Subject: Remote control water rescue buoy

Hello,

Our regional river rescue authority is preparing a tender for a remote control water rescue buoy: a small powered float that a crew on the bank steers to someone in trouble. Today our people swim out, and some get hurt. With partner services we expect to take 150 a year.

It must keep a load of 68 kg afloat, and any one grip or towing point must bear that whole weight. Several people may hold on at once, and a casualty must be able to hold any grip while being driven back. Landed upside down, it must right itself. It goes in from banks and boats, from up to 2 m.

One person carries it, so 22 kg is the most we accept with its cargo aboard. The cargo is our folded life jacket (605 x 244 mm, 75 mm thick) and a helmet 245 mm long, 1.2 kg together. Loaded, it must fit a bay 1,500 mm long, 500 mm wide and 650 mm high.

We ask for a drive rated at 2.5 kW, and half an hour on our rescue duty, which averages 1.1 kW. Packs must suit our 44.4 V chargers and be changed on the bank without tools. Control must reach 500 m, also with the full load on; if the link drops, the drive must stop. Electrics are to be IP67. The water brings silt and weed, and salt in the estuary. Nobody in the water may be able to touch moving blades.

Our depots must be able to change the drive's wearing parts with hand tools.

The works cost should stay under 5,000 euros. The builder is a small plastics and machine shop. It does not laminate glass fibre, and it cannot balance rotors.

Regards,
Equipment procurement

**Design reasoning**

**What the river asks**

I budget 16.4 kg for the loaded craft, but a first sum of its groups gives an estimated 20.3 kg, so I size with that. With 68 kg more it must displace 88 l. One grip sees 68 × 9.81 = 670 N. A 2 m drop stopped in 100 mm of water is 20 g. IP67 means 1 m of water, or 9.8 kPa.

**Foam above, weight on the keel**

A half-round float of 178 mm radius and 1.28 m length holds π/2 × 0.178² × 1.28 = 64 l, less its rounded ends. With a V-bottomed hull below, I estimate 95 l in all. An inflatable float would be lighter, but one puncture leaves about 31 l for 88 kg. So the float is a soft foamed skin, 6 mm thick, poured full of rigid closed-cell foam.

The battery lies low, its cells centred about 99 mm above the keel, and the round top gives the capsized craft nothing flat to rest on. A wider float would be steadier. But a 420 mm float would measure about 486 mm over its grips, nearly all of the bay's 500, and by my estimate it would not right itself. I keep 356 mm, and must ask how far so tender a craft may heel.

**One jet behind a grate**

An open propeller needs a cage under the keel, which catches weed and lines. Twin jets steer without a nozzle, but each still needs a bore of about 46 mm for half the flow area, and they double the motor, seals and controller. One jet suits the cost aim.

The impeller is 60 mm across in a 60.6 mm bore. At 11,000 rpm I expect 12 l/s through the 36 mm throat: 11.8 m/s, and 12 × 11.8 = 142 N. That jet carries ½ × 12 × 11.8² = 835 W. The motor's rated 1.6 N m gives 1.84 kW at that speed, so a pump of 45% efficiency is good enough. At 380 rpm/V on 44.4 V the motor drives it without gears.

The grate's slots are 7.5 mm wide. From the nozzle's rim to the blades is at least 100 mm, even at full helm, beyond an 80 mm test finger.

**A drive line that hangs on the duct**

Formed shells vary too much to align a shaft. The intake duct is therefore the datum. It holds the wear ring aft and the bearing cartridge forward, and the stringers butt against it. A turned bell housing centres the motor on the cartridge. The motor bracket only carries weight, on rubber pads over peeled shims.

Two 608 bearings take the thrust on the dry side, behind two lip seals that run on an alumina sleeve, for the silt. The coupling is rated at 5 N m against the motor's peak of 2.8. Beside the impeller's keyway the 8 mm stainless shaft has a 6.8 mm core: 16 × 2,800 / (π × 6.8³) = 45 MPa.

The shop cannot balance, so the impeller's bore and tips are turned in one chucking. If its 110 g still sit 0.05 mm off centre, that is 14 N at 15,000 rpm, which the bearings and a water-fed tail bush carry.

**Turning the jet**

The nozzle swings 30 degrees each way. The side force is then about 142 × sin 30° = 71 N, at most 30 mm behind the pivot: 2.1 N m. Through its 38 mm arm the servo gives the nozzle about 2.2 N m at its rated torque there, and over 6 at stall. At 12,600 rpm under way I estimate (12.6 / 11)² × 2.1 = 2.8 N m, so the servo must be stronger. The 4 mm push rod buckles at π² × 193,000 × 12.6 / 230² = 450 N; the stalled servo pushes with about 140.

**Half an hour within 22 kg**

Two 6S blocks of 20 Ah in series give 44.4 V and 888 Wh. Drawing 80%, they last 39 minutes at 1.1 kW, but only 17 at 2.5 kW. Blocks of 16 Ah would be 1 kg lighter, but would last 31 minutes new and 25 once aged to 80%. Half an hour at full power would need 3.7 kg more cells, and 24 kg breaks the limit.

At 20 g the 5.4 kg pack pushes with 1,060 N. A horn on each stringer stops it forward, and four cheeks hold it sideways. Pushed at its top, a 10 mm horn alone would see 530 × 30 / (10 × 14.5² / 6) = 45 MPa, and ABS yields near 40. A 20 mm plate bonded beside each horn brings that down to 15.

**Leading 670 N past the foam**

Foam and cloth cannot hold a person's weight. The two grips, both aft, are stitched through the cover to a 50 mm load band, which ends on 6 mm ball lock pins in stainless forks under the deck's edge. A second such band lies forward, and a spine band ties both tow rings to the two. Forward, an aluminium channel across the deck spreads the pull. Aft, ears on the 6 mm hatch rim do it: 670 × 13 / (80 × 6² / 6) = 18 MPa. ABS would leave too little in hand there, so the rim is aluminium.

**Water, current and radio**

Pump pressure feeds water through five 1.5 mm holes to the motor jacket, then the controller, then overboard. Controller, switch and hoses lie to port, the radio box to starboard. The motor draws 56 A at 2.5 kW, and the pack is fused at 120 A. Coded plugs keep the power and signal leads, but not the two aerial leads, from being crossed.

Radio at 2.4 GHz does not pass through water. The aerial stands on a post under the float's crown, its foot 324 mm above the keel; I estimate the fully loaded waterline at 312.

**Shells for 150 a year**

Injection moulds for a 1.3 m hull would swamp the cost aim, and laminate is ruled out. The hull is 3 mm ASA formed over one plug, which leans so that the raked transom releases. Deck, hatch and frames are cut from flat sheet. Duct, nozzle and radio box are printed in nylon powder, with no tool to pay for. Impeller and stator are investment cast, because their blades and vanes would take long to mill. Motor, servo, controller, cells, bearings and seals are bought.

**Building it and opening it**

The shoe, duct and frames go in first, then the shaft from inside the hull and the pump from aft, then the motor from above. Electrics follow, then deck, battery, hatch and float.

To change the pack, the crew uncleats the drawstring, opens four snaps, draws four pins, lifts the float, undoes 16 captive thumb screws, pulls the battery's plug and opens its two straps. That needs no tools, but it is not quick. For pump wear, the link's screw and four housing screws free the tail; the stator comes out aft and, once the impeller's nut is off, so do impeller and wear ring. Seals and bearings come out forward, after the motor.

**Check against the tender**

- 68 kg afloat: to be tested, with the load in the middle and with all of it at one end. I estimate 95 l against 88, which is too close to count on: the volume must first be taken from the drawn shapes.
- 670 N on any grip or ring: to be tested. The aft forks are the weak spot: with an ABS rim I estimate 13 to 25 MPa in the plastic. ABS yields near 40, only 1.6 times that, so the hatch rim is cut from aluminium, which yields above 150 and is about 0.4 kg heavier.
- Several people holding on: met for places to hold, with the two aft grips and two grab ropes; the ropes hang on cloth flaps and are not for lifting, and what their seams bear must be worked out.
- Driven back on any grip: to be tested on the two aft grips, the only ones. I estimate that 50 N on a fore grip would heel the craft 57 degrees and lift the pump's axis out of the water, so there are none. An aft grip heels it much the same, but presses the stern down with 50 × 0.376 = 19 N m about the float's middle, where a fore grip would lift it with 50 × 0.405 = 20; I estimate that the axis then stays wet. Casualties come back on those, or on the line. The ropes' fore bights pull like a fore grip, and are only for waiting on, if the buyer agrees. The fore band holds the bow's tow ring; carrying by an aft grip and that ring has to be tried.
- Self-righting: not shown. The righting moment must be worked out with and without cargo, then tested.
- 2 m drop: to be tested. The formed hull is not meant for bridges.
- 22 kg: to be weighed. I estimate 20.3 kg, which is over my own budget and leaves 1.7 to spare.
- Bay: met, about 1,360 of 1,500 mm at full helm, 440 of 500 over the grips and 547 of 650 with the helmet.
- Jacket and helmet: met, at 605 × 244 × 75 and 245 mm, under two straps.
- 2.5 kW: missed at the shaft, though the motor is rated for it. Under way the pump takes its 1.6 N m at 12,600 rpm, or 2.1 kW; a finer-pitched impeller must let it reach 14,900.
- Half an hour at 1.1 kW: to be timed with aged and with cold cells. By the sum, new cells last 888 × 0.8 / 1,100 × 60 = 39 minutes, and cells aged to 80% last 31, which is barely enough. The straps over their case pass 4 mm under the hatch's beams, which sag 2 under 1 m of water.
- 44.4 V packs, changed without tools: met for the voltage; the hatch's thumb screws are to be tried in frost and in heat. Over 20 degrees the ASA hatch shrinks or swells more than its aluminium rim by an estimated 317 × 0.00007 × 20 = 0.4 mm at the end screws, which have 0.1 mm of play, so they would bind: thinner necks must give them 0.5.
- 500 m, and stopping on a lost link: to be tested, with a higher aerial; the receiver has a fail-safe.
- IP67, silt, weed and salt: to be tested. The bare aluminium of cartridge and motor jacket must be anodised first.
- Blades out of reach: met at the grate, whose 7.5 mm slots stop a 12 mm test finger. Missed aft: behind a round 40 mm opening ISO 13857 asks for 120 mm, so the tail must grow by 20.
- Wearing parts changed with hand tools: met for wear ring, impeller and stator; to be tested for seals and bearings, which need the motor out.
- 150 a year: served by single plugs, sheet and printed parts; the shop's hours are still to be added up.
- 5,000 euros: not costed, and to be priced before release. The single jet, formed shells, flat frames and bought drive serve it.

**Dry pump, weak ears, tired cells**

Fore grips, an ABS rim and 16 Ah blocks would be the easy choice, and the last two would save 1.4 kg. But a casualty hangs on the first two, and needs the third to get back, so the craft has none of them. The price is 20.3 kg and, fully loaded, a waterline at about 312 mm, only 12 under the aerial's foot. With the aerial 435 mm aft of the middle, 1.6 degrees of trim brings the water up to that foot, so it must stand higher, and the radio must be tried with that load on.

design.py (build123d, millimetres) builds the pieces and their assembly, and ends with product, the parts list, where each made piece names the folder of its shop programs. Its other words: bodies: what moves as one, the first standing still; joins: how the copies of a body hold; joints: a tree, each at 0 in the pose drawn; loops: pins that close a linkage; cables: drawn only; order: each copy with the way it comes from, and how far; show: about six seconds of the product at work; stands: false if it is held, hung or bolted down; bends: pressed aside as the other moves; yearly: how many are made in a year; spec: the ratings, loads, sizes and flows of such a product; drives: what moves each axis; tools: tool points with their payload; balances: it walks, flies, swims or balances. Part 1 of 5:

FILE: design.py
"""Radio-controlled water rescue robot with one waterjet. X runs aft from the float's nose, Z up from the keel; port is -Y."""

import functools
import math

from build123d import *


# ---- Hull
WALL = 3
BOND = 0.15  # line of methacrylate between clamped faces of ABS and ASA
SEALANT = 1  # bed of polyurethane round the nylon duct's barrel and under its foot
KEEL_R, DEADRISE, BILGE_R = 40, 30, 445  # the V bottom across the hull
CHINE_Y, CHINE_R, SIDE_DRAFT = 146, 10, 3
STEM_X, STEM_R = 690, 1410  # where the keel starts to rise toward the bow, and its radius
STEM_SWEEP, STEM_HEAD_R = 27, 28  # after so many degrees, behind the hem, the stem turns up to the flange
STEP_X, STEP_ANGLE, PAD_Z, CORNER_R = 1051, 37, 26, 6  # the keel steps up to the flat intake pad
FLANGE_Z, FLANGE_R = 172, 4
DECK_X0, DECK_X1, DECK_W, DECK_BOW_R, DECK_R, DECK_T = 22, 1283, 346, 150, 34, 3
FENDER_X1, FENDER_LAP = 130, 9  # two layers of foam fill the cover's bow ahead of the deck's edge, and the lower one laps under it
RAILS = [(457, 1090, 86), (590, 987, 38)]  # spray rails: from, to, height
RAIL_R, RAIL_PROUD = 9, 2
SHOE_T, SHOE_PLAY, SHOE_R, SHOE_TOP, SHOE_X, SHOE_RAKE = 2, 1, 4, 166, 1052, 46  # a gasket fills the play on the transom
BEDDING_W = 30  # the bed of adhesive that holds and seals the shoe's front edge
DECK_Z = FLANGE_Z + WALL + DECK_T

# ---- The jet's frame: origin where its axis leaves the transom, X aft along the axis
JET_X, JET_Z, JET_TILT = 1269, 105, 5
JET = Location((JET_X, 0, JET_Z), (0, -JET_TILT, 0))
TRANSOM = -(BOND + SHOE_T + SHOE_PLAY + WALL)  # the transom's inner face

# ---- Float and cover
FLOAT_X0, FLOAT_X1, FLOAT_R, FLOAT_Z = 5, 1285, 178, 173  # a half round about this height
FLOAT_X = (FLOAT_X0 + FLOAT_X1) / 2
FOAM_WALL, FILL_DENSITY = 6, 32  # a soft moulded skin, filled solid with rigid closed-cell foam of so many kg/m3
SOLE_T, SOLE_PLAY = 4, 1  # the sheets under the foam fit round the hatch rim and the cross beam, and key the float to the deck
HEM_Z = 158
END_R, END_LEAN, EDGE_R, EDGE_LEAN = 600, 14, 36, 60  # from the side each end leans back in two arcs, each up to so many degrees
SEAM_R = 14  # the foam's corner behind the end seam
ALLOWANCE, NOTCH, FOLD_R = 10, 4, 1.5  # each end panel is cut flat; its notched seam allowance is turned in, and the cover is top-stitched over it
NOTCHES, PANEL_R = (6, 19, 32, 44, 55, 63, 72, 84), 4  # degrees up the float's side; the panel bends from notch to notch
SLEEVE_D, SLEEVE_BORE, SLEEVE_R, SLEEVE_X1, DRAWSTRING_D = 7, 5, 14, 1240, 4  # the drawstring's sleeve, inside the hem
CLOTH, WEB = 1, 1.5  # coated cloth; webbing and doubled cloth
PIPING_D = 3
STITCH_W, STITCH_T, STITCH_EDGE, TOP_STITCH = 0.8, 0.3, 3, 5  # a row of stitches, and how far it runs from an edge and from the piping
DARTS, DART_L, DART_AT = (37, 1227), 26, 53  # short seams near both ends, so many degrees from the crown
HEM_RIVET, RIVET_CAP, RIVET_DOME, RIVET_PUNCH = (1263, 167), 9, 1.5, 3
FLAP_X0, FLAP_SEAM, FLAP_LAND, FLAP_Y = 14, 76, 8, 189  # FLAP_SEAM in degrees from the crown
FLAP_EDGE = [(FLAP_X0, 165), (950, 168), (1150, 143), (1252, 143)]  # its lower edge
EYELETS = [(40, 184), (409, 184), (674, 184), (1227, 163)]
EYELET_HOLE, EYELET_RIM, EYELET_DOME, EYELET_SHEET, EYELET_ROLL, EYELET_PUNCH = 14, 25, 2.6, 0.3, 1.8, 14.6
ROPE_D, KNOT_D = 8, 22
ROPE_SAG = [[(95, 163), (150, 138), (222, 126), (305, 143), (358, 168)], [(470, 168), (560, 174)], [(728, 160), (840, 115), (965, 92), (1100, 112), (1172, 142)]]
ROPE_SLOPES = (-28, 5, -18, 15)  # at which it passes each eyelet
SKIRT_Y, SKIRT_Z, SKIRT_R = 153, 170, 2.5  # the inner skirt, tucked under the deck
SKIRT_EDGE = [(185, 164), (425, 132), (930, 116), (1160, 126), (1245, 142)]
SKIRT_ROWS = [[(853, 120), (853, 125), (977, 125), (977, 164)], [(880, 125), (880, 164)]]  # its seam, and the stitches round the aft snap
SNAPS = [(422, 153), (927, 137)]
SNAP_CAP, SNAP_DOME, SNAP_SOCKET, SNAP_BEAD, SNAP_STUD, SNAP_FOOT, SNAP_PUNCH = 18, 2.5, 13, 6, 5.2, 25, 3.5
PATCH_X0, PATCH_L, PATCH_FROM, PATCH_TO = 52, 175, 51.5, 70
MAST_X, MAST_D, MAST_BORE, MAST_OUT, MAST_L, MAST_DEEP = 955, 12, 8, 12, 45, 37

# ---- Handles, rings and cargo straps
HANDLES = (240, 1021)  # the load bands; only the aft one has grips, as a pull on a fore grip would lift the pump out of the water
HANDLE_W, HANDLE_WRAP, HANDLE_SHIFT, HANDLE_EASE = 44, 47, 31, 13  # two straps cross on the crown, on a radius so much wider than the float's; where one runs straight it has shifted along X
HANDLE_LAP, LUG_X, LUG_W, LUG_T = 42, 53, 26, 3  # each lug of a grip runs up under its strap for 1.6 times its width, and is box-stitched to it
HANDLE_Z = FLOAT_Z - HANDLE_EASE
GRIP_D, GRIP_SPAN, GRIP_END, GRIP_SAG, GRIP_RIBS, GRIP_PITCH = 20, 120, 39, 22, 9, 5.5  # GRIP_PITCH in degrees
GRIP_CORE_W = 12  # the belting runs on through the rubber from lug to lug
RINGS = (66, 1218)
RING_WIRE, RING_L, RING_W, RING_R, RING_BAR, RING_CORNER, RING_TAB_W = 6, 54, 52, 23, 28, 9, 25
BUTT = 0.4  # between the ends of a ring or band that meet
LOAD_BAND_W, BAND_LAP, BAND_Y, SPINE_W = 50, 75, 163, 38  # inside the cover, two bands lead to anchors under the deck, the aft one from the pair of handles, and a spine ties the tow rings to both bands
ANCHOR_W, ANCHOR_T, ANCHOR_L, ANCHOR_PITCH, ANCHOR_NOTCH = 12, 2.5, 59.5, 25, (80, 156.5)  # a fork under the deck's edge; the skirt's notch round it: length, and where it ends across the deck
ANCHOR_STUD = (4, 22)  # two hardened clinch studs, flush in the fork's back, bolt it through the deck
PIN_D, PIN_DROP, PIN_GRIP, PIN_TIP, PIN_KNOB, PIN_KNOB_L, PIN_BALL = 6, 8, 60, 7, 10, 14, 2.2  # a ball lock pin holds each eye of a band in its fork, and is drawn by hand to lift the float off
CROSS_W, CROSS_H, CROSS_T, CROSS_L, CROSS_BOLT_Y = 40, 20, 2, 336, 140  # a channel across the deck takes the pull off the lip at the fore anchors
RIM_EAR_W, RIM_EAR_R = 80, 5  # and ears of the hatch rim, which reach as far, at the aft ones
CROSS_BOLTS = [(HANDLES[0], side * CROSS_BOLT_Y) for side in (-1, 1)]
ANCHORS = [(x, side * BAND_Y) for side in (-1, 1) for x in HANDLES]
ANCHOR_STUDS = [(x + end * ANCHOR_PITCH / 2, y) for x, y in ANCHORS for end in (-1, 1)]
CARGO_W, CARGO_HEM, CARGO_FOLD = 45, 32, 3
CARGO_TAIL, CARGO_GRIP, CARGO_TAB, PILE_T = 100, 85, 35, 1.5  # to starboard each strap is cinched back on itself, held by hook and loop, and ends in a pull tab
CARGO = [(395, 62, 0), (798, 58, 7)]  # each strap's loops: X, degrees from the crown, lean of the strap
LOOP_WIRE, LOOP_W, LOOP_H, LOOP_CORNER, LOOP_LIFT, LOOP_TAB_W = 3, 52, 36, 4.5, 8, 42
HOLDER_X, HOLDER_AT, HOLDER_RISE, HOLDER_W, HOLDER_BAND, HOLDER_BANDS = 904, 64, 33, 44, 32, (-20, 24)  # its back is sewn to the cover so far below its middle
HOLDER_LAP, HOLDER_TAB = 30, 6  # the holder's flap closes on its front by hook and loop, and its end stands off
LIGHT_W, LIGHT_L, LIGHT_T, LIGHT_R = 56, 94, 32, 7

# ---- Cargo
JACKET_X0, JACKET_X1, JACKET_Y, JACKET_TOP, JACKET_CROWN, JACKET_SHOULDER, JACKET_FOLD = 336, 941, 122, 426, 330, 50, 366
BUCKLE_W, BUCKLE_H, BELT_X, BELT_W = 40, 13, 420, 25
HELMET_X, HELMET_Z, HELMET_A, HELMET_B, HELMET_TILT, HELMET_T, LINER_T = 756, 424, 128, 114, 40, 2.5, 12
HELMET_RIM = [(-130, -7), (-58, -10), (-28, -28), (10, -20), (44, -22), (66, -32), (94, -26), (130, 3)]
HELMET_RIVETS = [(-21, -15), (73, -20)]
HELMET_RIDGE, RIDGE_H = [(-62, 0), (120, 107), (117, 112), (-63, 2)], 1  # the moulded step above the reflective band
TAPE = 0.6  # reflective tape

# ---- Standard parts
CLEAR = {3: 3.4, 4: 4.5, 5: 5.5}  # clearance holes
CAP_HEAD = {3: (5.5, 2.5), 4: (7, 3)}  # ISO 4762: head and key
BUTTON_HEAD = {3: (5.7, 1.65, 2), 4: (7.6, 2.2, 2.5), 5: (9.5, 2.75, 3)}  # ISO 7380: head, its height and key
LOCK_NUT = {3: (5.5, 2.4, 4, 5.2, 4.4), 4: (7, 3.2, 5, 6.6, 5.6), 5: (8, 4.7, 6.2, 7.5, 6.4), 8: (13, 6.8, 9.2, 12.2, 10.4)}  # ISO 10511: flats, height of hexagon and of all, collar's foot and crown
SMALL_WASHER, THICK_WASHER = (3.2, 7, 0.5), (4.3, 16, 1.5)  # ISO 7089 M3, and an M4 penny washer
CROSS_WASHER, EAR_WASHER = (5.3, 15, 1.2), (4.3, 9, 0.8)  # ISO 7093 M5 and ISO 7089 M4
SUNK_HEAD, INSERT_L = 6.72, 6  # ISO 10642 M3; heat-set inserts are 1 wider than their thread
CORD, GROOVE_W, GROOVE_DEEP = 2, 2.6, 1.5  # all O-rings, and their grooves
LEAD_IN = 0.5
UP, DOWN = (Align.CENTER, Align.CENTER, Align.MIN), (Align.CENTER, Align.CENTER, Align.MAX)
SIDES = (-1, 1)
FLIP = Rot(180, 0, 0)

# ---- Deck and frames
HATCH_X, HATCH_L, HATCH_W, HATCH_R, HATCH_T, HATCH_POCKET = 890, 600, 250, 25, 3, 21
RIM_W, RIM_T, RIM_SCREW, RIM_GROOVE, RIM_GROOVE_W, SPONGE, SPONGE_SET = 25, 6, 17, 6, 6, 5, 3.1  # screws and groove from the opening's edge; the hatch is screwed hard onto the rim
HATCH_PITCH = 112
KNOB_D, KNOB_H, FERRULE_D, FERRULE_H, FERRULE_HOLE, THUMB_NECK, THUMB_THREAD = 13, 6, 10, 4, 6, 3, 5  # the hatch's screws are turned by hand, and stay in their ferrules
DECK_HOLES = [(at, CLEAR[4]) for at in ANCHOR_STUDS] + [(at, CLEAR[5]) for at in CROSS_BOLTS]  # all outside the deck's seam
HATCH_SCREWS = [(x * HATCH_PITCH, y * (HATCH_W / 2 + RIM_SCREW)) for x in (-2.5, -1.5, -0.5, 0.5, 1.5, 2.5) for y in SIDES] + [(x * (HATCH_L / 2 + RIM_SCREW), y * 50) for x in SIDES for y in SIDES]
FORE_X, FORE_TOP, AFT_X, AFT_TOP, BULKHEAD_T, CRADLE_R, CRADLE_DEEP = 597, 160, 990, 100, 6, 38, 58
HORN_Y, HORN_R, HOSE_NOTCH, HOSE_NOTCH_Z = 127, 5, 20, 31  # the aft bulkhead's horns tie the deck to the hull beside the aft anchors
STRINGER_Y, STRINGER_T, STRINGER_LOW, TENON, MORTISE_PLAY = 48, 10, 48, (41, 55), 1  # the play takes plate that is 8% over size; methacrylate fills it
STOP_X, STOP_T, STOP_W = 1063, 6, 16  # each stringer's tail butts on a stop of the duct, which so is the datum of the whole drive
FOOT_W, FOOT_LAND = 12, 1  # a bevelled strip beds each stringer on the V bottom
TRAY_T, TRAY_W = 3, 124
CHEEKS, CHEEK_PLAY, CHEEK_TOP, CHEEK_LEAD = (706, 818), 0.5, 90, (7, 12)  # they guide the battery in, and hold it across
DOUBLER_L, DOUBLER_T = 42, 20  # a plate strengthens each stringer's horn, and runs so far aft beside the stringer, under the tray
BEAM_L, BEAM_H, BEAM_END, BEAM_T, BEAM_TAPER = HATCH_W - 4, 22, 8, 5, 60  # under 1 m of water a beam sags 2 mm, at 11 MPa
HATCH_BEAMS, DECK_BEAMS = [k * HATCH_PITCH for k in range(-2, 3)], (280, 385, 490)
BREATHER_X, BREATHER_M, BREATHER_D, BREATHER_H, BREATHER_BORE = -168, 20, 28, 8, 14  # in the hatch, over the battery
POST_X, POST_D, POST_WALL, POST_TOP, POST_COLLAR, COLLAR_T, WELL_D = 190, 24, 5, 324, 44, 10, 56  # on the hatch: it holds the aerials under the float's crown, above the water at full load
AERIAL_D, AERIAL_H, AERIAL_M, AERIAL_STUD = 46, 15, 16, 12

# ---- Battery
BLOCK_L, BLOCK_W, BLOCK_H, BLOCK_X = 205, 66, 91, -5  # 6S 20 Ah lithium polymer
BATTERY_X, CASE_L, CASE_W, CASE_H, CASE_T, CASE_R, CASE_DRAFT = 730, 220, 138, 101, 2, 8, 3  # inside, at the floor
LID_L, LID_W, LID_R, LID_T = 252, 170, 14, 2
BATTERY_Z, SOCKET_Z, SOCKET_D = STRINGER_LOW + TRAY_T + CASE_T + 0.1, 81, 22
POLES, POLE_D, POLE_SLEEVE, POLE_BACK, SOCKET_L, PLUG_L, PLUG_SEAT = (-5, 5), 5, 7, -7, 12, 24, 3
BATTERY_STRAPS, BATTERY_STRAP_W = (-65, 65), 25
BMS_L, BMS_W, BMS_T = 110, 60, 8
VENT_Y, VENT_HOLE, VENT_D, VENT_T = 50, 8, 19, 0.3

# ---- Pump, in the jet's frame but for the intake and grate
INTAKE_X, INTAKE_L, INTAKE_W, INTAKE_R = 1131, 124, 64, 10
GRATE_L, GRATE_W, GRATE_R, GRATE_T, GRATE_SLOTS, GRATE_GAP, GRATE_PITCH = 146, 88, 6, 3, (3, 6), 7.5, (42, 11)
GRATE_TIE, GRATE_HOLE = 5, 4.5  # the cross bars between the slots' ends; the hull's holes let the duct slide flush with the shoe before its bed cures
GRATE_SCREWS = [(x * 42, y * 38) for x in SIDES for y in SIDES]
IMPELLER_D, TIP_GAP, HUB_GAP, IMPELLER_L, HUB_D, NOSE_D, NOSE_L = 60, 0.3, 2, 28, 22, 13, 5  # HUB_GAP: between its hub and the stator's
BLADES, BLADE_PITCH, BLADE_WRAP, BLADE_T, BLADE_EDGE, BLADE_Z = 3, 36, 108, 2.6, 1, 7  # at rest 12 l/s and 150 N at 11000 rpm, above which it cavitates; under way the ram lets it run to 15000
BORE_D, LINER_D, LINER_X, LINER_L = IMPELLER_D + 2 * TIP_GAP, 68, -54, 30
IMPELLER_X = LINER_X + LINER_L - HUB_GAP - IMPELLER_L
END_PLAY, CUSHION_D, CUSHION_STEP = 0.5, 63, 1  # an O-ring ahead of the wear ring keeps it and the stator clamped against the housing
SEAT_X = LINER_X - END_PLAY
SEAT_PLAY, SLIP, CAST_PLAY, PILOT_PLAY = 0.1, 0.2, 0.4, 0.04  # in the duct's bored seats; round the motor; beside faces that stay as cast; in the bell housing
DUCT_T, DUCT_FLARE, FOOT_T, RAMP, RAMP_SLOPE, LIP_R = 3.5, 2, 5, (-57, 0), 68, 26  # behind the intake a ramp rises to this point, and rounds into the floor of the bore
DUCT_ROWS = [(-44, 29.6, 29.6, 59.6), (-84, 24.5, 28, 58.4), (-120, 6, 24, 58), (-160, -22, 17, 58), (-210, -61, 8, 59)]  # x, roof, rise and width of its arch
BARREL_D, SHAFT_BOSS_D, SHAFT_WAY, BOSS_D, SOCKET_DEEP, FOOT_LUG = 75, 37, 13, 10, 7.5, 11  # SOCKET_DEEP: the blind holes of the inserts
BED_L, BED_W, BED_PAD = 148, 94, 8  # the duct's foot; a pad round each screw keeps the bed from being squeezed out
RIBS, RIB_W, RIB_H, RIB_X = 3, 1.5, 0.9, (-22, -15, -13)  # crush ribs centre the transom plate on the barrel: their start, crest's end and ramp's end
PLATE_X, PLATE_T = TRANSOM - BOND, 10
PLATE_OUTLINE, SEAL_OUTLINE = [(99, 62), (99, 34), (44, -72)], [(138, 60), (138, 14), (117, -12), (46, -72)]  # the plate is bonded 12 wide or more round each hole under water
BARREL_HOLE, FACE_RING, FACE_GROOVE = BARREL_D + 2 * SEALANT, 82, GROOVE_DEEP - BOND  # an O-ring in the housing's flange seals on the shoe, outside the barrel's bed
TAIL_D, EAR_PCD, EAR_R, EAR_T, EAR_BLEND = 98, 104, 7, 4, 6.5
TAIL_OUTLINE = [(EAR_T, 46), (10, 46), (10, 43), (54, 37), (57, 34.5)]  # x, radius
TAIL_SCREWS = [(y * EAR_PCD / math.sqrt(8), z * EAR_PCD / math.sqrt(8)) for y in SIDES for z in SIDES]
THROAT_D, THROAT_X, TAIL_X, TAIL_ORING_X = 36, 24, -13.8, -9.5
TAP_X, TAP_D, TAP_L, TAP_RAKE, GALLERY_DEEP = -21, 3, 16, 45, 1.5  # the cooling tap leans forward, where a spanner reaches it
STRAINER_D, STRAINER = 1.5, range(84, 117, 8)  # it is fed through holes finer than any bore after them, so many degrees to port of the top
TAIL_BORE = [(TAIL_X, BORE_D / 2), (-2, BORE_D / 2), (THROAT_X, THROAT_D / 2)]
STATOR_X, STATOR_KEY, STATOR_KEY_L, POCKET_X, POCKET_W, SLOT_X, SLOT_W = LINER_X + LINER_L, 6, 2, 39, 66, 31, 8
VANES, VANE_FROM, VANE_MID, VANE_TO, VANE_T, VANE_EDGE, VANE_TURN = 5, -23, -2, 12, 3.5, 1.5, 8
NUT_ROOM, JOURNAL_X, JOURNAL_D, BUSH_D, BUSH_L, BUSH_SEAT, FLUSH_D, CONE_X = 17, -11, 6, 8, 8, 10, 3, 24
PIVOT_X, BALL_R, SOCKET_R, STEER = 50, 27.5, 28, 30
NOZZLE_MOUTH, NOZZLE_L, NOZZLE_TAPER, NOZZLE_BORE, NOZZLE_FLAT = 7, 30, 10, 40, 26.7
PIVOT_D, PIVOT_L, PIVOT_THREAD, PIVOT_BUSH, PIVOT_BUSH_L, PIVOT_FLANGE = 4, 6, 5, 5.5, 4, 0.75
PIVOT_SEAT, PIVOT_HEAD_SEAT = NOZZLE_FLAT + 0.3 + PIVOT_FLANGE, NOZZLE_FLAT + PIVOT_L - 0.4
TILLER_PIN, TILLER_W, TILLER_T = (12, 56), 14, INSERT_L
ROD_HOLE, GUIDE_D, GUIDE_L, GUIDE_COLLAR, GUIDE_COLLAR_T = 12, 16, 23, 30, 3  # the rod guide's collar is bonded on the plate's dry face
DRAIN_M, DRAIN_L, DRAIN_D, DRAIN_FLANGE, DRAIN_T, DRAIN_HOLE, BUNG_D, BUNG_T = 12, 22, 8, 19, 3, 13, 13, 2  # the drain's flange seals on the shoe, and its nut clamps shoe, hull and plate together
OUTLET, DRAIN, CLEAT_Y, CLEAT_Z, CLEAT_PITCH = (-64, 14), (-26, -53), 74, 48, 20
BUTTON, PANEL_M = (-120, 42), 19  # in the transom's upper corner, 30 above the water; its thread
CLEAT_SCREWS = [(side * CLEAT_Y + k * CLEAT_PITCH / 2, CLEAT_Z) for side in SIDES for k in SIDES]
TRANSOM_HOLES = [(0, 0, BARREL_HOLE), (TILLER_PIN[1], 0, ROD_HOLE), (*OUTLET, 5), (*DRAIN, DRAIN_HOLE), (*BUTTON, PANEL_M + SLIP), *[(y, z, CLEAR[4]) for y, z in TAIL_SCREWS + CLEAT_SCREWS]]

# ---- Drive line, in the jet's frame
SHAFT_D, SEAT_D, SHAFT_FROM, SHAFT_TO, THREAD_FROM, THREAD_TO, FLAT_L, FLAT_DEEP = 10, 8, -222, -3, -28, -13, 14, 0.6
KEY, KEY_L, KEY_X, KEY_DEEP = 2, 12, -41, 1.2  # DIN 6885 A
BEARING_D, BEARING_W, SEAL_D, SEAL_W = 22, 7, 24, 7  # 608 bearings; 10 x 24 x 7 lip seals, pressed home on the step between the two bores
TRACK_L, TRACK_PLAY, TRACK_LEAD = 20, 0.05, (0.3, 1.2)  # the lips run on a ceramic sleeve, which retaining compound holds and seals on the shaft
CLIP_SPACER = (8.1, 11, 3)  # it takes the shaft's circlip out of the plane of the bore's
CARTRIDGE_X, CARTRIDGE_D, CARTRIDGE_IN, CARTRIDGE_OUT, CARTRIDGE_FLANGE, CARTRIDGE_T, CARTRIDGE_PCD = -178, 30, 14, 24, 52, 18, 42
CARTRIDGE_ORING, BEARING_Z, BORE_GROOVE, SHAFT_GROOVE = 6, -20, (23, 1.1), (7.6, 0.9)  # DIN 472 and DIN 471 grooves
WEEP_D, WEEP_Z, WEEP_AT = 2.5, -2.5, 300  # what passes the seals drains out here, behind the bearings; the room between the seals is packed with grease
BEARING_X = CARTRIDGE_X + BEARING_Z
TRACK_X, CLIP_X = BEARING_X + 2 * BEARING_W, BEARING_X - CLIP_SPACER[2]
COUPLING_X, COUPLING_D, COUPLING_HUB, COUPLING_GAP = -223.5, 25, 11, 12
BELL_D, BELL_BORE, BELL_FLOOR, BELL_LAP, BELL_RING, BELL_SLOT, BELL_SLOT_R = 56, 50, 3, 12, 21, (32, 33), 4  # the bell housing; its slot (width, length) lets it down over the coupling
BELL_SCREWS, BELL_KEYHOLE = (45, 135), 8  # degrees from starboard; the hole for the coupling's set screw
GUARD_W, GUARD_T, GUARD_LAP = 36, 1, 15  # a strip shuts the slot; each end reaches so many degrees past its screw
MOTOR_X, MOTOR_D, MOTOR_L, MOTOR_PILOT, MOTOR_PCD, MOTOR_SHAFT_L = -252, 56, 100, 18, 30, 24
COOLER_X, COOLER_D, COOLER_L, COOLER_LAND, COOLER_WATER, COOLER_SEAT = -314, 70, 72, 14, 60, 34.5
COOLER_PORT, COOLER_ORING, COOLER_LOCK = 19, 25.5, -31.5  # from its middle; the set screw lies outside the O-rings
ELBOW_D, ELBOW_H, ELBOW_Z = 9, 10, 6  # water comes in below and aft, and leaves on top and forward; stood on its stern, the craft drains the jacket through the pump
SHEET, BEND_R, WING_Z, WING_IN, WING_OUT, WING_L, WING_R, WEB_DROP, WEB_HALF = 3, 3, 22, 38, 121, 160, 5, 30, 26
WING_SCREWS = [(x, side * STRINGER_Y) for side in SIDES for x in (-290, -395)]
WING_HOLE, MOUNT_D, MOUNT_T, MOUNT_BORE = 10.5, 16, 2, 6  # the bell housing alone lines the motor up; each wing lies between rubber pads, where it may be 2.4 off either way
SHIM_T, WING_DEEP = 2.5, 14  # shims of 5 are peeled to the gap that is found under the pads, and drawn at half; the screws' holes
WING_SEAT = WING_Z - MOUNT_T - SHIM_T

# ---- Steering, in the jet's frame
ROD_D, ROD_M, LINK_L, EYE_L, EYE_BALL_W, ROD_IN, ROD_THREAD = 4, 3, 230, 21, 8, 6, 10
ARM_L, ARM_T, SERVO_Z, SERVO_RANGE = 38, 4, 9.4, (-49.5, 47)
SERVO_PIN = (PIVOT_X + TILLER_PIN[0] - LINK_L, TILLER_PIN[1])
SERVO_AXIS = (SERVO_PIN[0], SERVO_PIN[1] + ARM_L)
SERVO_L, SERVO_W, SERVO_EARS, SERVO_EAR_T, SERVO_HOLES, SERVO_UP, SERVO_DOWN, SERVO_AX, SPLINE_D, SPLINE_TOP = 40.4, 20, 54.5, 2.5, (49.5, 10), 10, 26.7, 10.1, 5.9, 15.4  # a standard servo
SERVO_MID = SERVO_AXIS[0] - SERVO_AX + SERVO_L / 2
SERVO_SCREWS = [(SERVO_MID + x * SERVO_HOLES[0] / 2, SERVO_AXIS[1] + y * SERVO_HOLES[1] / 2) for x in SIDES for y in SIDES]
LEG_Y, LEG_D, LEG_RIB, LEG_EDGE, KEYHOLE, PLATE_R = 36, 12, 3, 7, 10, 5  # the servo's plate is screwed from above on two legs of the duct
LEG_SCREWS = (-168, -134)
BELLOWS_L, BELLOWS_D, BELLOWS_CUFF, BELLOWS_FOLDS, BELLOWS_NECK, BELLOWS_T = 80, 28, 10, 12, 6, 0.8  # its folds can go from 29 to 104 long; full helm takes them to 36 and 94
TIE_W, TIE_T = 2.5, 1

# ---- Electrics, on the motor bracket's wings
SHELF = WING_Z + SHEET
ESC_AT, ESC_L, ESC_W, ESC_H = (-358, -87), 80, 56, 36
ESC_SCREWS = [(x * (ESC_L / 2 + 4), y * 21) for x in SIDES for y in SIDES]
SWITCH_AT, SWITCH_L, SWITCH_W, SWITCH_H = (-284, -89), 48, 44, 18
SWITCH_SCREWS = [(0, y * (SWITCH_W / 2 + 4)) for y in SIDES]
BOX_AT, BOX_L, BOX_W, BOX_H, BOX_T, BOX_R, BOX_RIM, BOX_POST = (-336, 91), 124, 64, 30, 2.5, 6, 5, 10
BOX_SCREWS = [(x * (BOX_L / 2 + 4.5), 0) for x in SIDES]
BOX_LID_SCREWS = [(x * (BOX_L - BOX_POST) / 2, y * (BOX_W - BOX_POST) / 2) for x in SIDES for y in SIDES] + [(0, y * (BOX_W / 2 + 1)) for y in SIDES]
PORTS, PORT_Z, PORT_M, PORT_L, BOX_GASKET_T, BOX_LID_T = (-13.5, 13.5), 15, 12, 8, 3, 4  # the box's two aft sockets
PROBE_PORT_X, PROBE_PLUG = -42, (-20, -21)  # the probe's socket in its inboard wall, and on the board
BOX_SLEEVE = (3.2, 5, 2)  # the sleeves in the sponge gasket, on which the lid is screwed hard
COAX_AT, COAX_M, COAX_FOOT, COAX_OUT, COAX_H, COAX_ARM = [(-20, -12), (-20, 12)], 6, 9, 7, 13, 14  # the aerials' sockets in its lid, and their angled plugs
PLUG_PITCH, PLUG_T, PLUG_BODY, PLUG_NOSE, PLUG_GRIP = 10, 10, 18, 6, 0.05  # the power plugs; a nose is so much over size, and seals
ROUND_D, ROUND_NOSE, ROUND_L = 11, 8, 22  # the round plugs of the signal leads
CODE_W, CODE_DEEP = 1.5, 1.2  # a rib in each socket lets only its own plug in
CODES = {"throttle": 0, "servo": 90, "probe": -90, "button": 45}  # where the rib stands in a round socket
POWER_CODES = {"battery": (1,), "controller": (-1,), "motor": (-1, 1)}  # and on which sides of a power socket
SWITCH_PLUGS, SWITCH_PLUG_Z, MOTOR_PLUG, ESC_LEADS, THROTTLE_PLUG = (-11.5, 11.5), 11.5, (-23, 13), (15, 20), (32, 29)  # along each unit's inboard face, and above its foot
BOARD_X, BOARD_L, BOARD_W, BOARD_T, BOARD_Z = 2, 72, 50, 1.6, 8
BOARD_SCREWS = [(x * (BOARD_L / 2 - 4), y * (BOARD_W / 2 - 4)) for x in SIDES for y in SIDES]
BOARD_PLUGS, MODULE_PLUGS = (-10.5, 10.5), [(-26, -10.5), (-26, 10.5)]  # the sockets at its aft edge, and those of the two modules
RECEIVER_AT, GPS_AT, MODULE_L, MODULE_W, MODULE_H = (-47, -10.5), (-47, 10.5), 20, 19, 9
BARB_TIP, HOSE_D, HOSE_ON, CLIP_W = 18, 7, 10, 4  # the hose is pushed so far onto each barb, and clipped
PROBE_W, PROBE_T, PROBE_H, PROBE_Z, PROBE_PIN, PROBE_PIN_L = 18, 7, 10, 18, 2, 12  # the bilge probe, over the aft bulkhead's limber hole


def sin(degrees):
    return math.sin(math.radians(degrees))


def cos(degrees):
    return math.cos(math.radians(degrees))


def tan(degrees):
    return math.tan(math.radians(degrees))


def polar(length, degrees):
    return Vector(length * cos(degrees), length * sin(degrees))


def jet(x, y=0, z=0):
    """A point of the jet's frame, in the product's."""
    return (JET * Pos(x, y, z)).position


def on_float(x, degrees, lift=0):
    """A place on the cover, so many degrees to port of the crown: Z points outward and Y toward the crown."""
    return Pos(x, 0, FLOAT_Z) * Rot(degrees, 0, 0) * Pos(0, 0, FLOAT_R + lift)


def creases(part):
    """The edges of a part at which two faces meet at an angle."""
    sides = {}
    for face in part.faces():
        for edge in face.edges():
            sides.setdefault(edge, []).append(face)
    return ShapeList(e for e, f in sides.items() if len(f) == 2 and f[0].normal_at(e @ 0.5).get_angle(f[1].normal_at(e @ 0.5)) > 2)


def walk(start, heading, moves):
    """Follows moves, each a straight length or a bend (radius, degrees to the left); gives (point, heading) at the start, middle and end of each."""
    at, legs = Vector(start), []
    for move in moves:
        if isinstance(move, tuple):
            radius = math.copysign(*move)
            centre = at + polar(radius, heading + 90)
            legs.append([(centre - polar(radius, heading + move[1] * f + 90), heading + move[1] * f) for f in (0, 0.5, 1)])
        else:
            legs.append([(at + polar(move * f, heading), heading) for f in (0, 0.5, 1)])
        at, heading = legs[-1][-1]
    return legs


def track(course, aside=0):
    """The lines and arcs of a course (start, heading, moves), so far to its left."""
    points = [[at + polar(aside, heading + 90) for at, heading in leg] for leg in walk(*course)]
    return [Edge.make_three_point_arc(*p) if isinstance(move, tuple) else Edge.make_line(p[0], p[2]) for p, move in zip(points, course[2])]


def strip(course, thickness):
    """The section of a strip whose middle follows a course."""
    left, right = track(course, thickness / 2), track(course, -thickness / 2)
    return Face(Wire([*left, *right, Edge.make_line(left[0] @ 0, right[0] @ 0), Edge.make_line(left[-1] @ 1, right[-1] @ 1)]))


def taut(pulleys):
    """The course of a band drawn clockwise round pulleys (x, y, radius); the first and the last, of radius 0, are its ends."""
    runs = []
    for (x0, y0, r0), (x1, y1, r1) in zip(pulleys, pulleys[1:]):
        apart = math.hypot(x1 - x0, y1 - y0)
        runs.append((math.sqrt(apart**2 - (r1 - r0) ** 2), math.degrees(math.atan2(y1 - y0, x1 - x0) + math.asin((r1 - r0) / apart))))
    moves = [runs[0][0]]
    for before, after, pulley in zip(runs, runs[1:], pulleys[1:]):
        moves += [(pulley[2], -((before[1] - after[1]) % 360)), after[0]]
    return pulleys[0][:2], runs[0][1], moves


def both_sides(half):
    """Pulleys on the negative side, then their mirror images."""
    return half + [(-x, y, r) for x, y, r in reversed(half) if x]


def sector_course(radius, thickness, start, end):
    """The course of cloth that lies on a radius of the float, between two angles to port of the crown."""
    return polar(radius + thickness / 2, 90 + start), 180 + start, [(radius + thickness / 2, end - start)]


# ---------------------------------------------------------------- Hull
BILGE_CENTRE = Vector(0, KEEL_R) + polar(BILGE_R - KEEL_R, 90 + DEADRISE)


def bilge_z(y, depth=0):
    """Height of the V bottom amidships, so deep under its outer face."""
    return BILGE_CENTRE.Y - math.sqrt((BILGE_R - depth) ** 2 - (y - BILGE_CENTRE.X) ** 2)


def bilge_y(z, depth=0):
    return BILGE_CENTRE.X + math.sqrt((BILGE_R - depth) ** 2 - (BILGE_CENTRE.Y - z) ** 2)


def midship(depth):
    """The section amidships, so deep under the hull's outer face."""
    top = FLANGE_Z + 30
    with BuildSketch() as section:
        with BuildLine():
            RadiusArc((0, bilge_z(0)), (CHINE_Y, bilge_z(CHINE_Y)), -BILGE_R)
            Polyline((CHINE_Y, bilge_z(CHINE_Y)), (CHINE_Y + (top - bilge_z(CHINE_Y)) * tan(SIDE_DRAFT), top), (0, top))
            mirror(about=Plane.YZ)
        make_face()
        fillet(section.vertices().sort_by(Axis.Y)[0], KEEL_R)
        fillet([v for v in section.vertices() if abs(abs(v.X) - CHINE_Y) < 0.1], CHINE_R)
        if depth:
            offset(amount=-depth, kind=Kind.INTERSECTION)
    return section.sketch


def keel_plan(depth):
    """The foot of that section, which alone is left at the stem's head."""
    top, knee = STEM_HEAD_R - 1, Vector(0, KEEL_R) + polar(KEEL_R - depth, DEADRISE - 90)
    with BuildSketch() as section:
        with BuildLine():
            ThreePointArc((-knee.X, knee.Y), (0, depth), knee)
            for side in SIDES:
                RadiusArc((side * knee.X, knee.Y), (side * bilge_y(top, depth), top), side * (depth - BILGE_R))
            Line((-bilge_y(top, depth), top), (bilge_y(top, depth), top))
        make_face()
    return section.sketch


@functools.cache
def hull_body(depth, whole=True):
    """The hull as one solid, so deep under its outer face: the midship section runs aft to the raked transom and sweeps up the stem; or its stern alone."""
    top, low = FLANGE_Z + 18, -10
    transom_x = lambda z: JET_X + (TRANSOM + WALL) / cos(JET_TILT) - (z - JET_Z) * tan(JET_TILT)
    keel = [(low, low), (STEP_X - (PAD_Z - low) / tan(STEP_ANGLE), low), (STEP_X, PAD_Z)] if whole else [(low, PAD_Z)]
    section, keel_section = (Plane.YZ.offset(STEM_X) * plan for plan in (midship(depth), keel_plan(depth)))
    with BuildPart() as body:
        extrude(section, amount=FLOAT_X1 - STEM_X, dir=(1, 0, 0))
        if whole:
            stem = Axis((STEM_X, 0, STEM_R), (0, 1, 0))
            revolve(section, stem, STEM_SWEEP)
            revolve(keel_section.rotate(stem, STEM_SWEEP), Axis(Vertex(STEM_X, 0, STEM_HEAD_R).rotate(stem, STEM_SWEEP).center(), (0, 1, 0)), 90 - STEM_SWEEP)
        with BuildSketch(Plane.XZ) as side:
            Polygon(*keel, (transom_x(PAD_Z), PAD_Z), (transom_x(top + 10), top + 10), (low, top + 10), align=None)
            if depth:
                offset(amount=-depth, kind=Kind.INTERSECTION)
            if whole:
                fillet(side.vertices().group_by(Axis.Y)[1].sort_by(Axis.X)[0], CORNER_R + depth)
        extrude(amount=DECK_W, both=True, mode=Mode.INTERSECT)
        split(bisect_by=Plane.XY.offset(top), keep=Keep.BOTTOM)
        fillet([e for e in creases(body.part) if e.center().Z < top - 1 and e.center().X > STEM_X + 1], (CORNER_R if whole else SHOE_R) - depth)
    return body.part


def spray_rail(x0, x1, z, depth):
    """A round bead that keeps its height along the starboard bottom, and dives into it at both ends."""
    sunk, fade = RAIL_R - RAIL_PROUD, 14
    z = BILGE_CENTRE.Y - (BILGE_CENTRE.Y - z) * (BILGE_R - sunk) / BILGE_R
    at = lambda x, deep: (x, bilge_y(STEM_R - math.hypot(STEM_R - z, max(STEM_X - x, 0)), deep), z)
    with BuildPart() as rail:
        with BuildLine() as path:
            Line(at(x1 - fade, sunk), at(STEM_X, sunk))
            bow = TangentArc(at(STEM_X, sunk), at(x0 + fade, sunk), tangent=(-1, 0, 0))
            TangentArc(bow @ 1, at(x0 - fade / 2, sunk + 2 * RAIL_PROUD), tangent=bow % 1)
            TangentArc(at(x1 - fade, sunk), at(x1 + fade / 2, sunk + 2 * RAIL_PROUD), tangent=(1, 0, 0))
        with BuildSketch(Plane(at(STEM_X, sunk), x_dir=(0, -1, 1), z_dir=(-1, 0, 0))):
            Circle(RAIL_R - depth)
        sweep(path=path.wire())
    return rail.part


@functools.cache
def hull_form(depth):
    """The hull's outer (depth 0) or inner face, with rails and flange, as a solid on a base plate."""
    with BuildPart() as form:
        add(hull_body(depth))
        with Locations((FLOAT_X, 0, FLANGE_Z + depth)):
            Box(FLOAT_X1 + 100, DECK_W + 80, 30, align=UP)
        fillet([e for e in creases(form.part) if abs(e.center().Z - FLANGE_Z - depth) < 0.01 and 0 < e.center().X < FLOAT_X1 and abs(e.center().Y) < DECK_W / 2], FLANGE_R + depth)
        for rail in RAILS:
            bead = spray_rail(*rail, depth)
            add([bead, bead.mirror(Plane.XZ)])
    return form.part


def deck_plan(inset=0):
    with BuildSketch() as plan:
        with Locations(((DECK_X0 + DECK_X1) / 2, 0)):
            Rectangle(DECK_X1 - DECK_X0 - 2 * inset, DECK_W - 2 * inset)
        fillet(plan.vertices().group_by(Axis.X)[0], DECK_BOW_R - inset)
        fillet(plan.vertices().group_by(Axis.X)[-1], DECK_R - inset)
    return plan.sketch


def transom_holes():
    """The holes through hull and shoe, as one tool."""
    with BuildPart() as holes:
        with BuildSketch(Plane.YZ.offset(1)):
            for y, z, d in TRANSOM_HOLES:
                with Locations((y, z)):
                    Circle(d / 2)
        extrude(amount=TRANSOM - 2)
    return JET * holes.part


def make_hull():
    plan, outer, inner, holes = deck_plan(), hull_form(0), hull_form(WALL), transom_holes()
    with BuildPart() as hull:
        extrude(plan.moved(Pos(0, 0, -5)), amount=FLANGE_Z + WALL + 10)
        add(outer, mode=Mode.INTERSECT)
        add(inner, mode=Mode.SUBTRACT)
        with BuildSketch(Plane.XY.offset(PAD_Z - 1)):  # intake
            with Locations((INTAKE_X, 0)):
                RectangleRounded(INTAKE_L, INTAKE_W, INTAKE_R)
                with Locations(*GRATE_SCREWS):
                    Circle(GRATE_HOLE / 2)
        extrude(amount=WALL + 2, mode=Mode.SUBTRACT)
        for at, d in DECK_HOLES:
            with Locations(at):
                Hole(d / 2)
        add(holes, mode=Mode.SUBTRACT)
    return hull.part


def make_stern_shoe():
    outer, inner, holes = hull_body(-SHOE_T - SHOE_PLAY, False), hull_body(-SHOE_PLAY, False), transom_holes()
    with BuildPart() as shoe:
        with BuildSketch(Plane.XZ):
            bottom = PAD_Z - SHOE_PLAY - SHOE_T
            Polygon((SHOE_X, bottom - 1), (FLOAT_X1, bottom - 1), (FLOAT_X1, SHOE_TOP), (SHOE_X + (SHOE_TOP - bottom + 1) / tan(SHOE_RAKE), SHOE_TOP), align=None)
        extrude(amount=DECK_W, both=True)
        add(outer, mode=Mode.INTERSECT)
        add(inner, mode=Mode.SUBTRACT)
        with BuildSketch():  # window for the grate
            with Locations((INTAKE_X, 0)):
                RectangleRounded(GRATE_L + 1, GRATE_W + 1, GRATE_R + 0.5)
        extrude(amount=PAD_Z + 1, mode=Mode.SUBTRACT)
        add(holes, mode=Mode.SUBTRACT)
    return shoe.part


def make_shoe_bedding():
    outer, inner = hull_body(-SHOE_PLAY, False), hull_body(0, False)
    bottom = PAD_Z - SHOE_PLAY - SHOE_T - 1
    edge = [(SHOE_X + 0.5 + (z - bottom) / tan(SHOE_RAKE), z) for z in (bottom, SHOE_TOP - 1)]
    with BuildPart() as bedding:
        with BuildSketch(Plane.XZ):
            Polygon(*[(x + BEDDING_W, z) for x, z in edge], *edge[::-1], align=None)
        extrude(amount=DECK_W, both=True)
        add(outer, mode=Mode.INTERSECT)
        add(inner, mode=Mode.SUBTRACT)
        with BuildSketch():
            with Locations((INTAKE_X, 0)):
                RectangleRounded(GRATE_L + 1, GRATE_W + 1, GRATE_R + 0.5)
        extrude(amount=PAD_Z + 1, mode=Mode.SUBTRACT)
    return bedding.part


# ---------------------------------------------------------------- Float and cover
def end_course(depth):
    """Up the bow's end from the hem, seen from the side, so deep under the cloth's outer face."""
    return (FLOAT_X0 + depth, HEM_Z), 90, [FLOAT_Z - HEM_Z, (END_R - depth, -END_LEAN), (EDGE_R - depth, END_LEAN - EDGE_LEAN), EDGE_R]


def end_point(degrees, radius, depth):
    """Where the bow's end, at that depth, meets a radius of the float so many degrees up from starboard."""
    level = Edge.make_line((-FLOAT_X, FLOAT_Z + radius * sin(degrees)), (FLOAT_X, FLOAT_Z + radius * sin(degrees)))
    at = Wire(track(end_course(depth))).closest_points(level)[0]
    return Vector(at.X, radius * cos(degrees), at.Y)


def float_block(depth, end_depth):
    """The half-round float from the hem up, with sharp seams."""
    bow = track(end_course(end_depth))
    with BuildPart() as block:
        with BuildSketch(Plane.YZ.offset(-10)):
            with BuildLine():
                arc = CenterArc((0, FLOAT_Z), FLOAT_R - depth, 0, 180)
                Polyline(arc @ 1, (depth - FLOAT_R, HEM_Z), (FLOAT_R - depth, HEM_Z), arc @ 0)
            make_face()
        extrude(amount=FLOAT_X1 + 20, dir=(1, 0, 0))
        with BuildSketch(Plane.XZ):
            with BuildLine():
                add(bow)
                for at in (bow[0] @ 0, bow[-1] @ 1):
                    Line(at, (FLOAT_X, at.Y))
                mirror(about=Plane.YZ.offset(FLOAT_X))
            make_face()
        extrude(amount=DECK_W, both=True, mode=Mode.INTERSECT)
    return block.part


@functools.cache
def float_body(depth, bottom):
    """The foam's shape, so deep under the cover's outer face."""
    block = float_block(depth, depth)
    with BuildPart() as body:
        add(block)
        split(bisect_by=Plane.XY.offset(bottom))
        fillet([e for e in creases(body.part) if e.center().Z > bottom + 1], SEAM_R - depth)
    return body.part


def float_room():
    """The inside of the float's skin, with the boss of the mast socket standing in it."""
    inner = float_body(CLOTH + FOAM_WALL, DECK_Z - DECK_T)
    with BuildPart() as room:
        add(inner)
        with Locations((MAST_X, 0, FLOAT_Z + FLOAT_R)):
            Cone(MAST_D, MAST_D + 2, MAST_L, align=DOWN, mode=Mode.SUBTRACT)
    return room.part


def make_float_core():
    outer, room = float_body(CLOTH, DECK_Z), float_room()
    with BuildPart() as core:
        add(outer)
        add(room, mode=Mode.SUBTRACT)
        with Locations((MAST_X, 0, FLOAT_Z + FLOAT_R)):
            Hole(MAST_D / 2, MAST_L - MAST_OUT)
    return core.part


def float_pockets():
    """What stands on the deck, with the float's play round it."""
    hatch = hatch_plan(RIM_W + SOLE_PLAY)
    with BuildSketch() as pockets:
        with Locations((HATCH_X, 0)):
            add(hatch)
        for x, width in zip(HANDLES, (CROSS_W, RIM_EAR_W + RIM_EAR_R)):
            with Locations((x, 0)):
                Rectangle(width + 2 * SOLE_PLAY, 2 * FLOAT_R)
    return pockets.sketch


@functools.cache
def make_float_fill():
    """Poured into the skin, round plugs for the hatch, the cross beam and the aerial"""
    room, pockets = float_room(), float_pockets()
    with BuildPart() as fill:
        add(room)
        split(bisect_by=Plane.XY.offset(DECK_Z + SOLE_T))
        extrude(Pos(0, 0, DECK_Z) * pockets, amount=HATCH_POCKET, mode=Mode.SUBTRACT)
        with Locations((HATCH_X + POST_X, 0, DECK_Z)):
            Cylinder(WELL_D / 2, FLOAT_R, align=UP, mode=Mode.SUBTRACT)
    return fill.part


def make_float_sole(k):
    """Sheet k of three, from the bow."""
    inset, pockets = CLOTH + FOAM_WALL + SOLE_PLAY, float_pockets()
    with BuildSketch() as plan:
        with Locations((FLOAT_X, 0)):
            RectangleRounded(FLOAT_X1 - FLOAT_X0 - 2 * inset, 2 * (FLOAT_R - inset), SEAM_R - inset)
        add(pockets, mode=Mode.SUBTRACT)
    with BuildPart() as sole:
        extrude(plan.faces().sort_by(Axis.X)[k], amount=SOLE_T)
    return sole.part


def make_bow_fender(lap):
    """A layer as thick as deck and flange together."""
    deck = deck_plan(lap)
    with BuildPart() as fender:
        with BuildSketch() as plan:
            with Locations((FLOAT_X0 + CLOTH, 0)):
                Rectangle(FENDER_X1 - FLOAT_X0 - CLOTH, 2 * (FLOAT_R - CLOTH), align=(Align.MIN, Align.CENTER))
            fillet(plan.vertices().group_by(Axis.X)[0], SEAM_R - CLOTH)
            add(deck, mode=Mode.SUBTRACT)
        extrude(amount=WALL + DECK_T)
    return fender.part


def cover_course():
    """Across the cover's body, from hem to hem."""
    radius = FLOAT_R - CLOTH / 2
    return (-radius, HEM_Z), 90, [FLOAT_Z - HEM_Z, (radius, -180), FLOAT_Z - HEM_Z]


def make_cover():
    inside = [face for face in float_block(CLOTH, 0).faces() if face.bounding_box().size.X > FLOAT_X and face.center().Z > HEM_Z + 1]
    with BuildPart() as cover:
        thicken(inside, amount=CLOTH)
        with Locations((MAST_X, 0, FLOAT_Z + FLOAT_R)):
            Hole(MAST_D / 2 + 0.5, 5)
        with BuildSketch(Plane.XZ):
            with Locations(HEM_RIVET):
                Circle(RIVET_PUNCH / 2)
        extrude(amount=DECK_W, both=True, mode=Mode.SUBTRACT)
    return cover.part


def panel_course(radius=PANEL_R):
    """Up the middle of the bow's panel and into its top allowance; with a smaller radius, along its inside."""
    depth = PANEL_R + CLOTH / 2
    bends = [end_point(degrees, FLOAT_R - CLOTH - depth, depth) for degrees in NOTCHES]
    return taut([(FLOAT_X0 + depth - radius, HEM_Z, 0), *[(at.X, at.Z, radius) for at in bends], (bends[-1].X + PANEL_R + ALLOWANCE, bends[-1].Z + radius, 0)])


def panel_edge(at):
    """The seam line, to starboard of a point of the panel's course."""
    return Vector(at.X, math.sqrt((FLOAT_R - 1.5 * CLOTH) ** 2 - max(at.Y - FLOAT_Z, 0) ** 2), at.Y)


def panel_folds():
    """From notch to notch on the starboard side: where the panel's flat begins and ends, the way out of it, and the angle that turns the allowance in."""
    folds = []
    for leg in walk(*panel_course())[:-1:2]:
        low, high = panel_edge(leg[0][0]), panel_edge(leg[2][0])
        along = (high - low).normalized()
        out, aft = [(way - along * along.dot(way)).normalized() for way in (Vector(0, 1, 0), Vector(1, 0, 0))]
        setback = Vector(0, FOLD_R * tan(out.get_angle(aft) / 2) / out.Y)
        folds.append((low - setback, high - setback, out, out.get_angle(aft)))
    return folds


def panel_widths():
    """The panel's half width where each leg of its course begins, and where the last one ends."""
    return [at.Y for fold in panel_folds() for at in fold[:2]] + 2 * [panel_edge(walk(*panel_course())[-1][0][0]).Y]

def make_end_panel():
    legs, widths = walk(*panel_course()), panel_widths()
    tabs = [band(((0, 0), 0, [(FOLD_R, -angle), ALLOWANCE]), (high - low).length - NOTCH, CLOTH, Plane((low + high) / 2, x_dir=out, z_dir=high - low)) for low, high, out, angle in panel_folds()]
    with BuildPart() as panel:
        for (at, heading), half in zip([leg[0] for leg in legs] + [legs[-1][2]], widths):
            with BuildSketch(Plane((at.X, 0, at.Y), x_dir=(0, 1, 0), z_dir=(cos(heading), 0, sin(heading)))):
                Rectangle(2 * half, CLOTH)
        loft(ruled=True)
        add(tabs + [tab.mirror(Plane.XZ) for tab in tabs])
    return panel.part


SLEEVE_X0, SLEEVE_Y, SLEEVE_Z = FLOAT_X0 + CLOTH + SLEEVE_D / 2, DECK_W / 2, HEM_Z + SLEEVE_D / 2


def sleeve_course():
    """Inside the hem: forward along the starboard side, round the bow and aft again."""
    side = SLEEVE_X1 - SLEEVE_X0 - SLEEVE_R
    return (SLEEVE_X1, SLEEVE_Y), 180, [side, (SLEEVE_R, 90), 2 * (SLEEVE_Y - SLEEVE_R), (SLEEVE_R, 90), side]


def make_hem_sleeve():
    path = Wire(track(sleeve_course()))
    with BuildPart() as sleeve:
        with BuildSketch(Plane(path @ 0, z_dir=path % 0)):
            Circle(SLEEVE_D / 2)
            Circle(SLEEVE_BORE / 2, mode=Mode.SUBTRACT)
        sweep(path=path)
    return sleeve.part


def seam_cord(d, radius, depth, lowest):
    """A cord along the bow's seam, from so many degrees up one side to the other."""
    points = [end_point(lowest + (90 - lowest) * k / 12, radius, depth) for k in range(25)]
    with BuildPart() as cord:
        with BuildLine():
            path = Spline(*points)
        with BuildSketch(Plane(path @ 0, z_dir=path % 0)):
            Circle(d / 2)
        sweep()
    return cord.part


def make_piping():
    """Its tape lies in the seam, between the cover and the panel's allowance, and is left out"""
    return seam_cord(PIPING_D, FLOAT_R - CLOTH, 0.3 - PIPING_D / 2, -4)


def make_end_stitching():
    return seam_cord(STITCH_W, FLOAT_R + STITCH_W / 4, 0, 91 - FLAP_SEAM)


def make_stitching(*rows):
    """Rows of stitches on z = 0, each through its corners; a row is drawn as one thread"""
    with BuildPart() as stitching:
        with BuildSketch():
            for row in rows:
                for start, end in zip(row, row[1:]):
                    SlotCenterPoint((Vector(start) + Vector(end)) / 2, end, STITCH_W)
        extrude(amount=STITCH_T)
    return stitching.part


def make_stitch_row(length):
    return make_stitching([(-length / 2, 0), (length / 2, 0)])


def make_hem_stitching():
    (x0, z), (x1, z) = FLAP_EDGE[-2:]
    return make_stitching([(x0, z + STITCH_EDGE), (x1 - STITCH_EDGE, z + STITCH_EDGE), (x1 - STITCH_EDGE, walk(*flap_course())[-1][0][0].Y)])


def make_hem_rivet():
    """As set in the cover, whose outer face is z = 0."""
    with BuildPart() as rivet:
        Cylinder(RIVET_CAP / 2, RIVET_DOME, align=UP)
        fillet(rivet.edges().group_by(Axis.Z)[-1], RIVET_DOME - 0.3)
        Cylinder(RIVET_PUNCH / 2, CLOTH, align=DOWN)
        with Locations((0, 0, -CLOTH)):
            Cylinder(RIVET_CAP / 2, 0.5, align=DOWN)
    return rivet.part


def flap_course():
    """Across the port flap: sewn on at the seam, stepped out, then hanging plumb."""
    start, heading, bend, slant = polar(FLOAT_R + WEB / 2, 90 + FLAP_SEAM) + Vector(0, FLOAT_Z), 181 + FLAP_SEAM, 3, 205
    moves = lambda step: [FLAP_LAND, (bend, slant - heading), step, (bend, 270 - slant)]
    step = (-FLAP_Y - WEB / 2 - walk(start, heading, moves(0))[-1][-1][0].X) / cos(slant)
    return start, heading, [*moves(step), walk(start, heading, moves(step))[-1][-1][0].Y - FLAP_EDGE[-1][1]]


def make_flap(side=-1):
    section = strip(flap_course(), WEB)
    with BuildPart() as flap:
        extrude(Plane.YZ * section, amount=FLOAT_X1, dir=(1, 0, 0))
        with BuildSketch(Plane.XZ):
            Polygon(*FLAP_EDGE, (FLAP_EDGE[-1][0], FLOAT_Z + FLOAT_R), (FLAP_X0, FLOAT_Z + FLOAT_R), align=None)
            with Locations(*EYELETS):
                Circle(EYELET_PUNCH / 2, mode=Mode.SUBTRACT)
        extrude(amount=DECK_W, mode=Mode.INTERSECT)
        if side > 0:
            mirror(about=Plane.XZ, mode=Mode.REPLACE)
    return flap.part


def skirt_course():
    """Across the port skirt: up inside the cover's hem, in under the deck, and down the hull's side."""
    y = FLOAT_R - CLOTH * 1.5
    return (-y, HEM_Z), 90, [SKIRT_Z - SKIRT_R - HEM_Z, (SKIRT_R, -90), y - SKIRT_Y - CLOTH / 2 - 2 * SKIRT_R, (SKIRT_R, -90), SKIRT_Z - SKIRT_R - min(z for x, z in SKIRT_EDGE)]


def make_skirt(side=-1):
    section = strip(skirt_course(), CLOTH)
    with BuildPart() as skirt:
        extrude(Plane.YZ.offset(SKIRT_EDGE[0][0]) * section, amount=SKIRT_EDGE[-1][0] - SKIRT_EDGE[0][0], dir=(1, 0, 0))
        with BuildSketch(Plane.XZ.offset(SKIRT_Y)):
            Polygon(*SKIRT_EDGE, (SKIRT_EDGE[-1][0], 0), (SKIRT_EDGE[0][0], 0), align=None)
            with Locations(*SNAPS):
                Circle(SNAP_PUNCH / 2)
        extrude(amount=SKIRT_R, both=True, mode=Mode.SUBTRACT)
        with Locations(*[(x, -ANCHOR_NOTCH[1], SKIRT_Z) for x in HANDLES]):  # round the load bands' anchors
            Box(ANCHOR_NOTCH[0], FLOAT_R, FLOAT_R, align=(Align.CENTER, Align.MAX, Align.CENTER), mode=Mode.SUBTRACT)
        if side > 0:
            mirror(about=Plane.XZ, mode=Mode.REPLACE)
    return skirt.part


def make_eyelet():
    """Eyelet and washer as set; the flange seats on z = 0."""
    wide, back = (EYELET_RIM - EYELET_HOLE) / 4, -WEB - EYELET_SHEET
    with BuildPart() as eyelet:
        with BuildSketch(Plane.XZ):
            with Locations((EYELET_HOLE / 2 + wide, 0)):
                Ellipse(wide, EYELET_DOME)
                Ellipse(wide - EYELET_SHEET, EYELET_DOME - EYELET_SHEET, mode=Mode.SUBTRACT)
                Rectangle(EYELET_RIM, EYELET_RIM, align=(Align.CENTER, Align.MAX), mode=Mode.SUBTRACT)
            with Locations((EYELET_HOLE / 2, back)):
                Rectangle(EYELET_SHEET, -back, align=Align.MIN)
                Rectangle(2 * wide, EYELET_SHEET, align=Align.MIN)
                Rectangle(EYELET_ROLL, EYELET_SHEET, align=(Align.MIN, Align.MAX))
        revolve(axis=Axis.Z)
    return eyelet.part


def make_rope(side=-1):
    """One rope a side: knotted behind the end eyelets, it hangs in two bights and runs behind the flap between them."""
    inside, outside, half = FLAP_Y - ROPE_D / 2 - 1.5, FLAP_Y + WEB + EYELET_DOME + ROPE_D / 2 + 0.5, 11
    ways = [Vector(cos(slope), 0, sin(slope)) for slope in ROPE_SLOPES]
    with BuildPart() as rope:
        with BuildLine() as path:
            turns = []
            for (x, z), way, (y0, y1) in zip(EYELETS, ways, [(inside, outside), (outside, inside)] * 2):
                first = TangentArc(Vector(x, side * y0, z) - way * half, (x, side * (y0 + y1) / 2, z), tangent=way)
                turns.append((first @ 0, TangentArc(first @ 1, Vector(x, side * y1, z) + way * half, tangent=first % 1) @ 1))
            for k, (sag, y) in enumerate(zip(ROPE_SAG, (outside, inside, outside))):
                Spline(turns[k][1], *[(x, side * y, z) for x, z in sag], turns[k + 1][0], tangents=ways[k : k + 2])
        with BuildSketch(Plane(turns[0][0], z_dir=ways[0])):
            Circle(ROPE_D / 2)
        sweep(path=path.wire())
        for end, way in ((turns[0][0], -ways[0]), (turns[-1][1], ways[-1])):
            with BuildSketch(Plane(end - way, x_dir=(0, 1, 0), z_dir=way)):  # the knot, pressed flat behind the flap
                SlotOverall(KNOT_D, ROPE_D + 1, rotation=90)
            extrude(amount=ROPE_D + 1)
    return rope.part


def make_snap_cap():
    """Cap and socket as set in the skirt, whose outer face is z = 0."""
    with BuildPart() as cap:
        Cylinder(SNAP_CAP / 2, SNAP_DOME, align=UP)
        fillet(cap.edges().group_by(Axis.Z)[-1], SNAP_DOME - 0.3)
        Cylinder(SNAP_PUNCH / 2 - 0.1, CLOTH, align=DOWN)
        with Locations((0, 0, -CLOTH)):
            Cylinder(SNAP_SOCKET / 2, 3.4, align=DOWN)
        with Locations((0, 0, -CLOTH - 0.3)):
            Cylinder(SNAP_BEAD / 2 + 0.3, 2.6, align=DOWN, mode=Mode.SUBTRACT)
            Cylinder(SNAP_BEAD / 2 - 0.3, 4, align=DOWN, mode=Mode.SUBTRACT)
    return cap.part


def make_snap_stud():
    """The stud on its foot, which is bonded to z = 0."""
    with BuildPart() as stud:
        with Locations((0, 0, BOND)):
            Cylinder(SNAP_FOOT / 2, 0.8, align=UP)
            Cylinder(SNAP_BEAD / 2 - 0.6, SNAP_STUD - BOND, align=UP)
        with Locations((0, 0, SNAP_STUD)):
            Cone(SNAP_BEAD / 2, SNAP_BEAD / 2 - 0.7, 1.2, align=DOWN)
    return stud.part


def stud_place(x, z, side):
    """On the hull's side, square to it."""
    hull = hull_body(0)
    at = min((point for point, normal in hull.find_intersection_points(Axis((x, 0, z), (0, side, 0))) if point.Y * side > 0), key=lambda point: abs(point.Y))
    return Plane(at, z_dir=hull.faces().sort_by_distance(at)[0].normal_at(at)).location
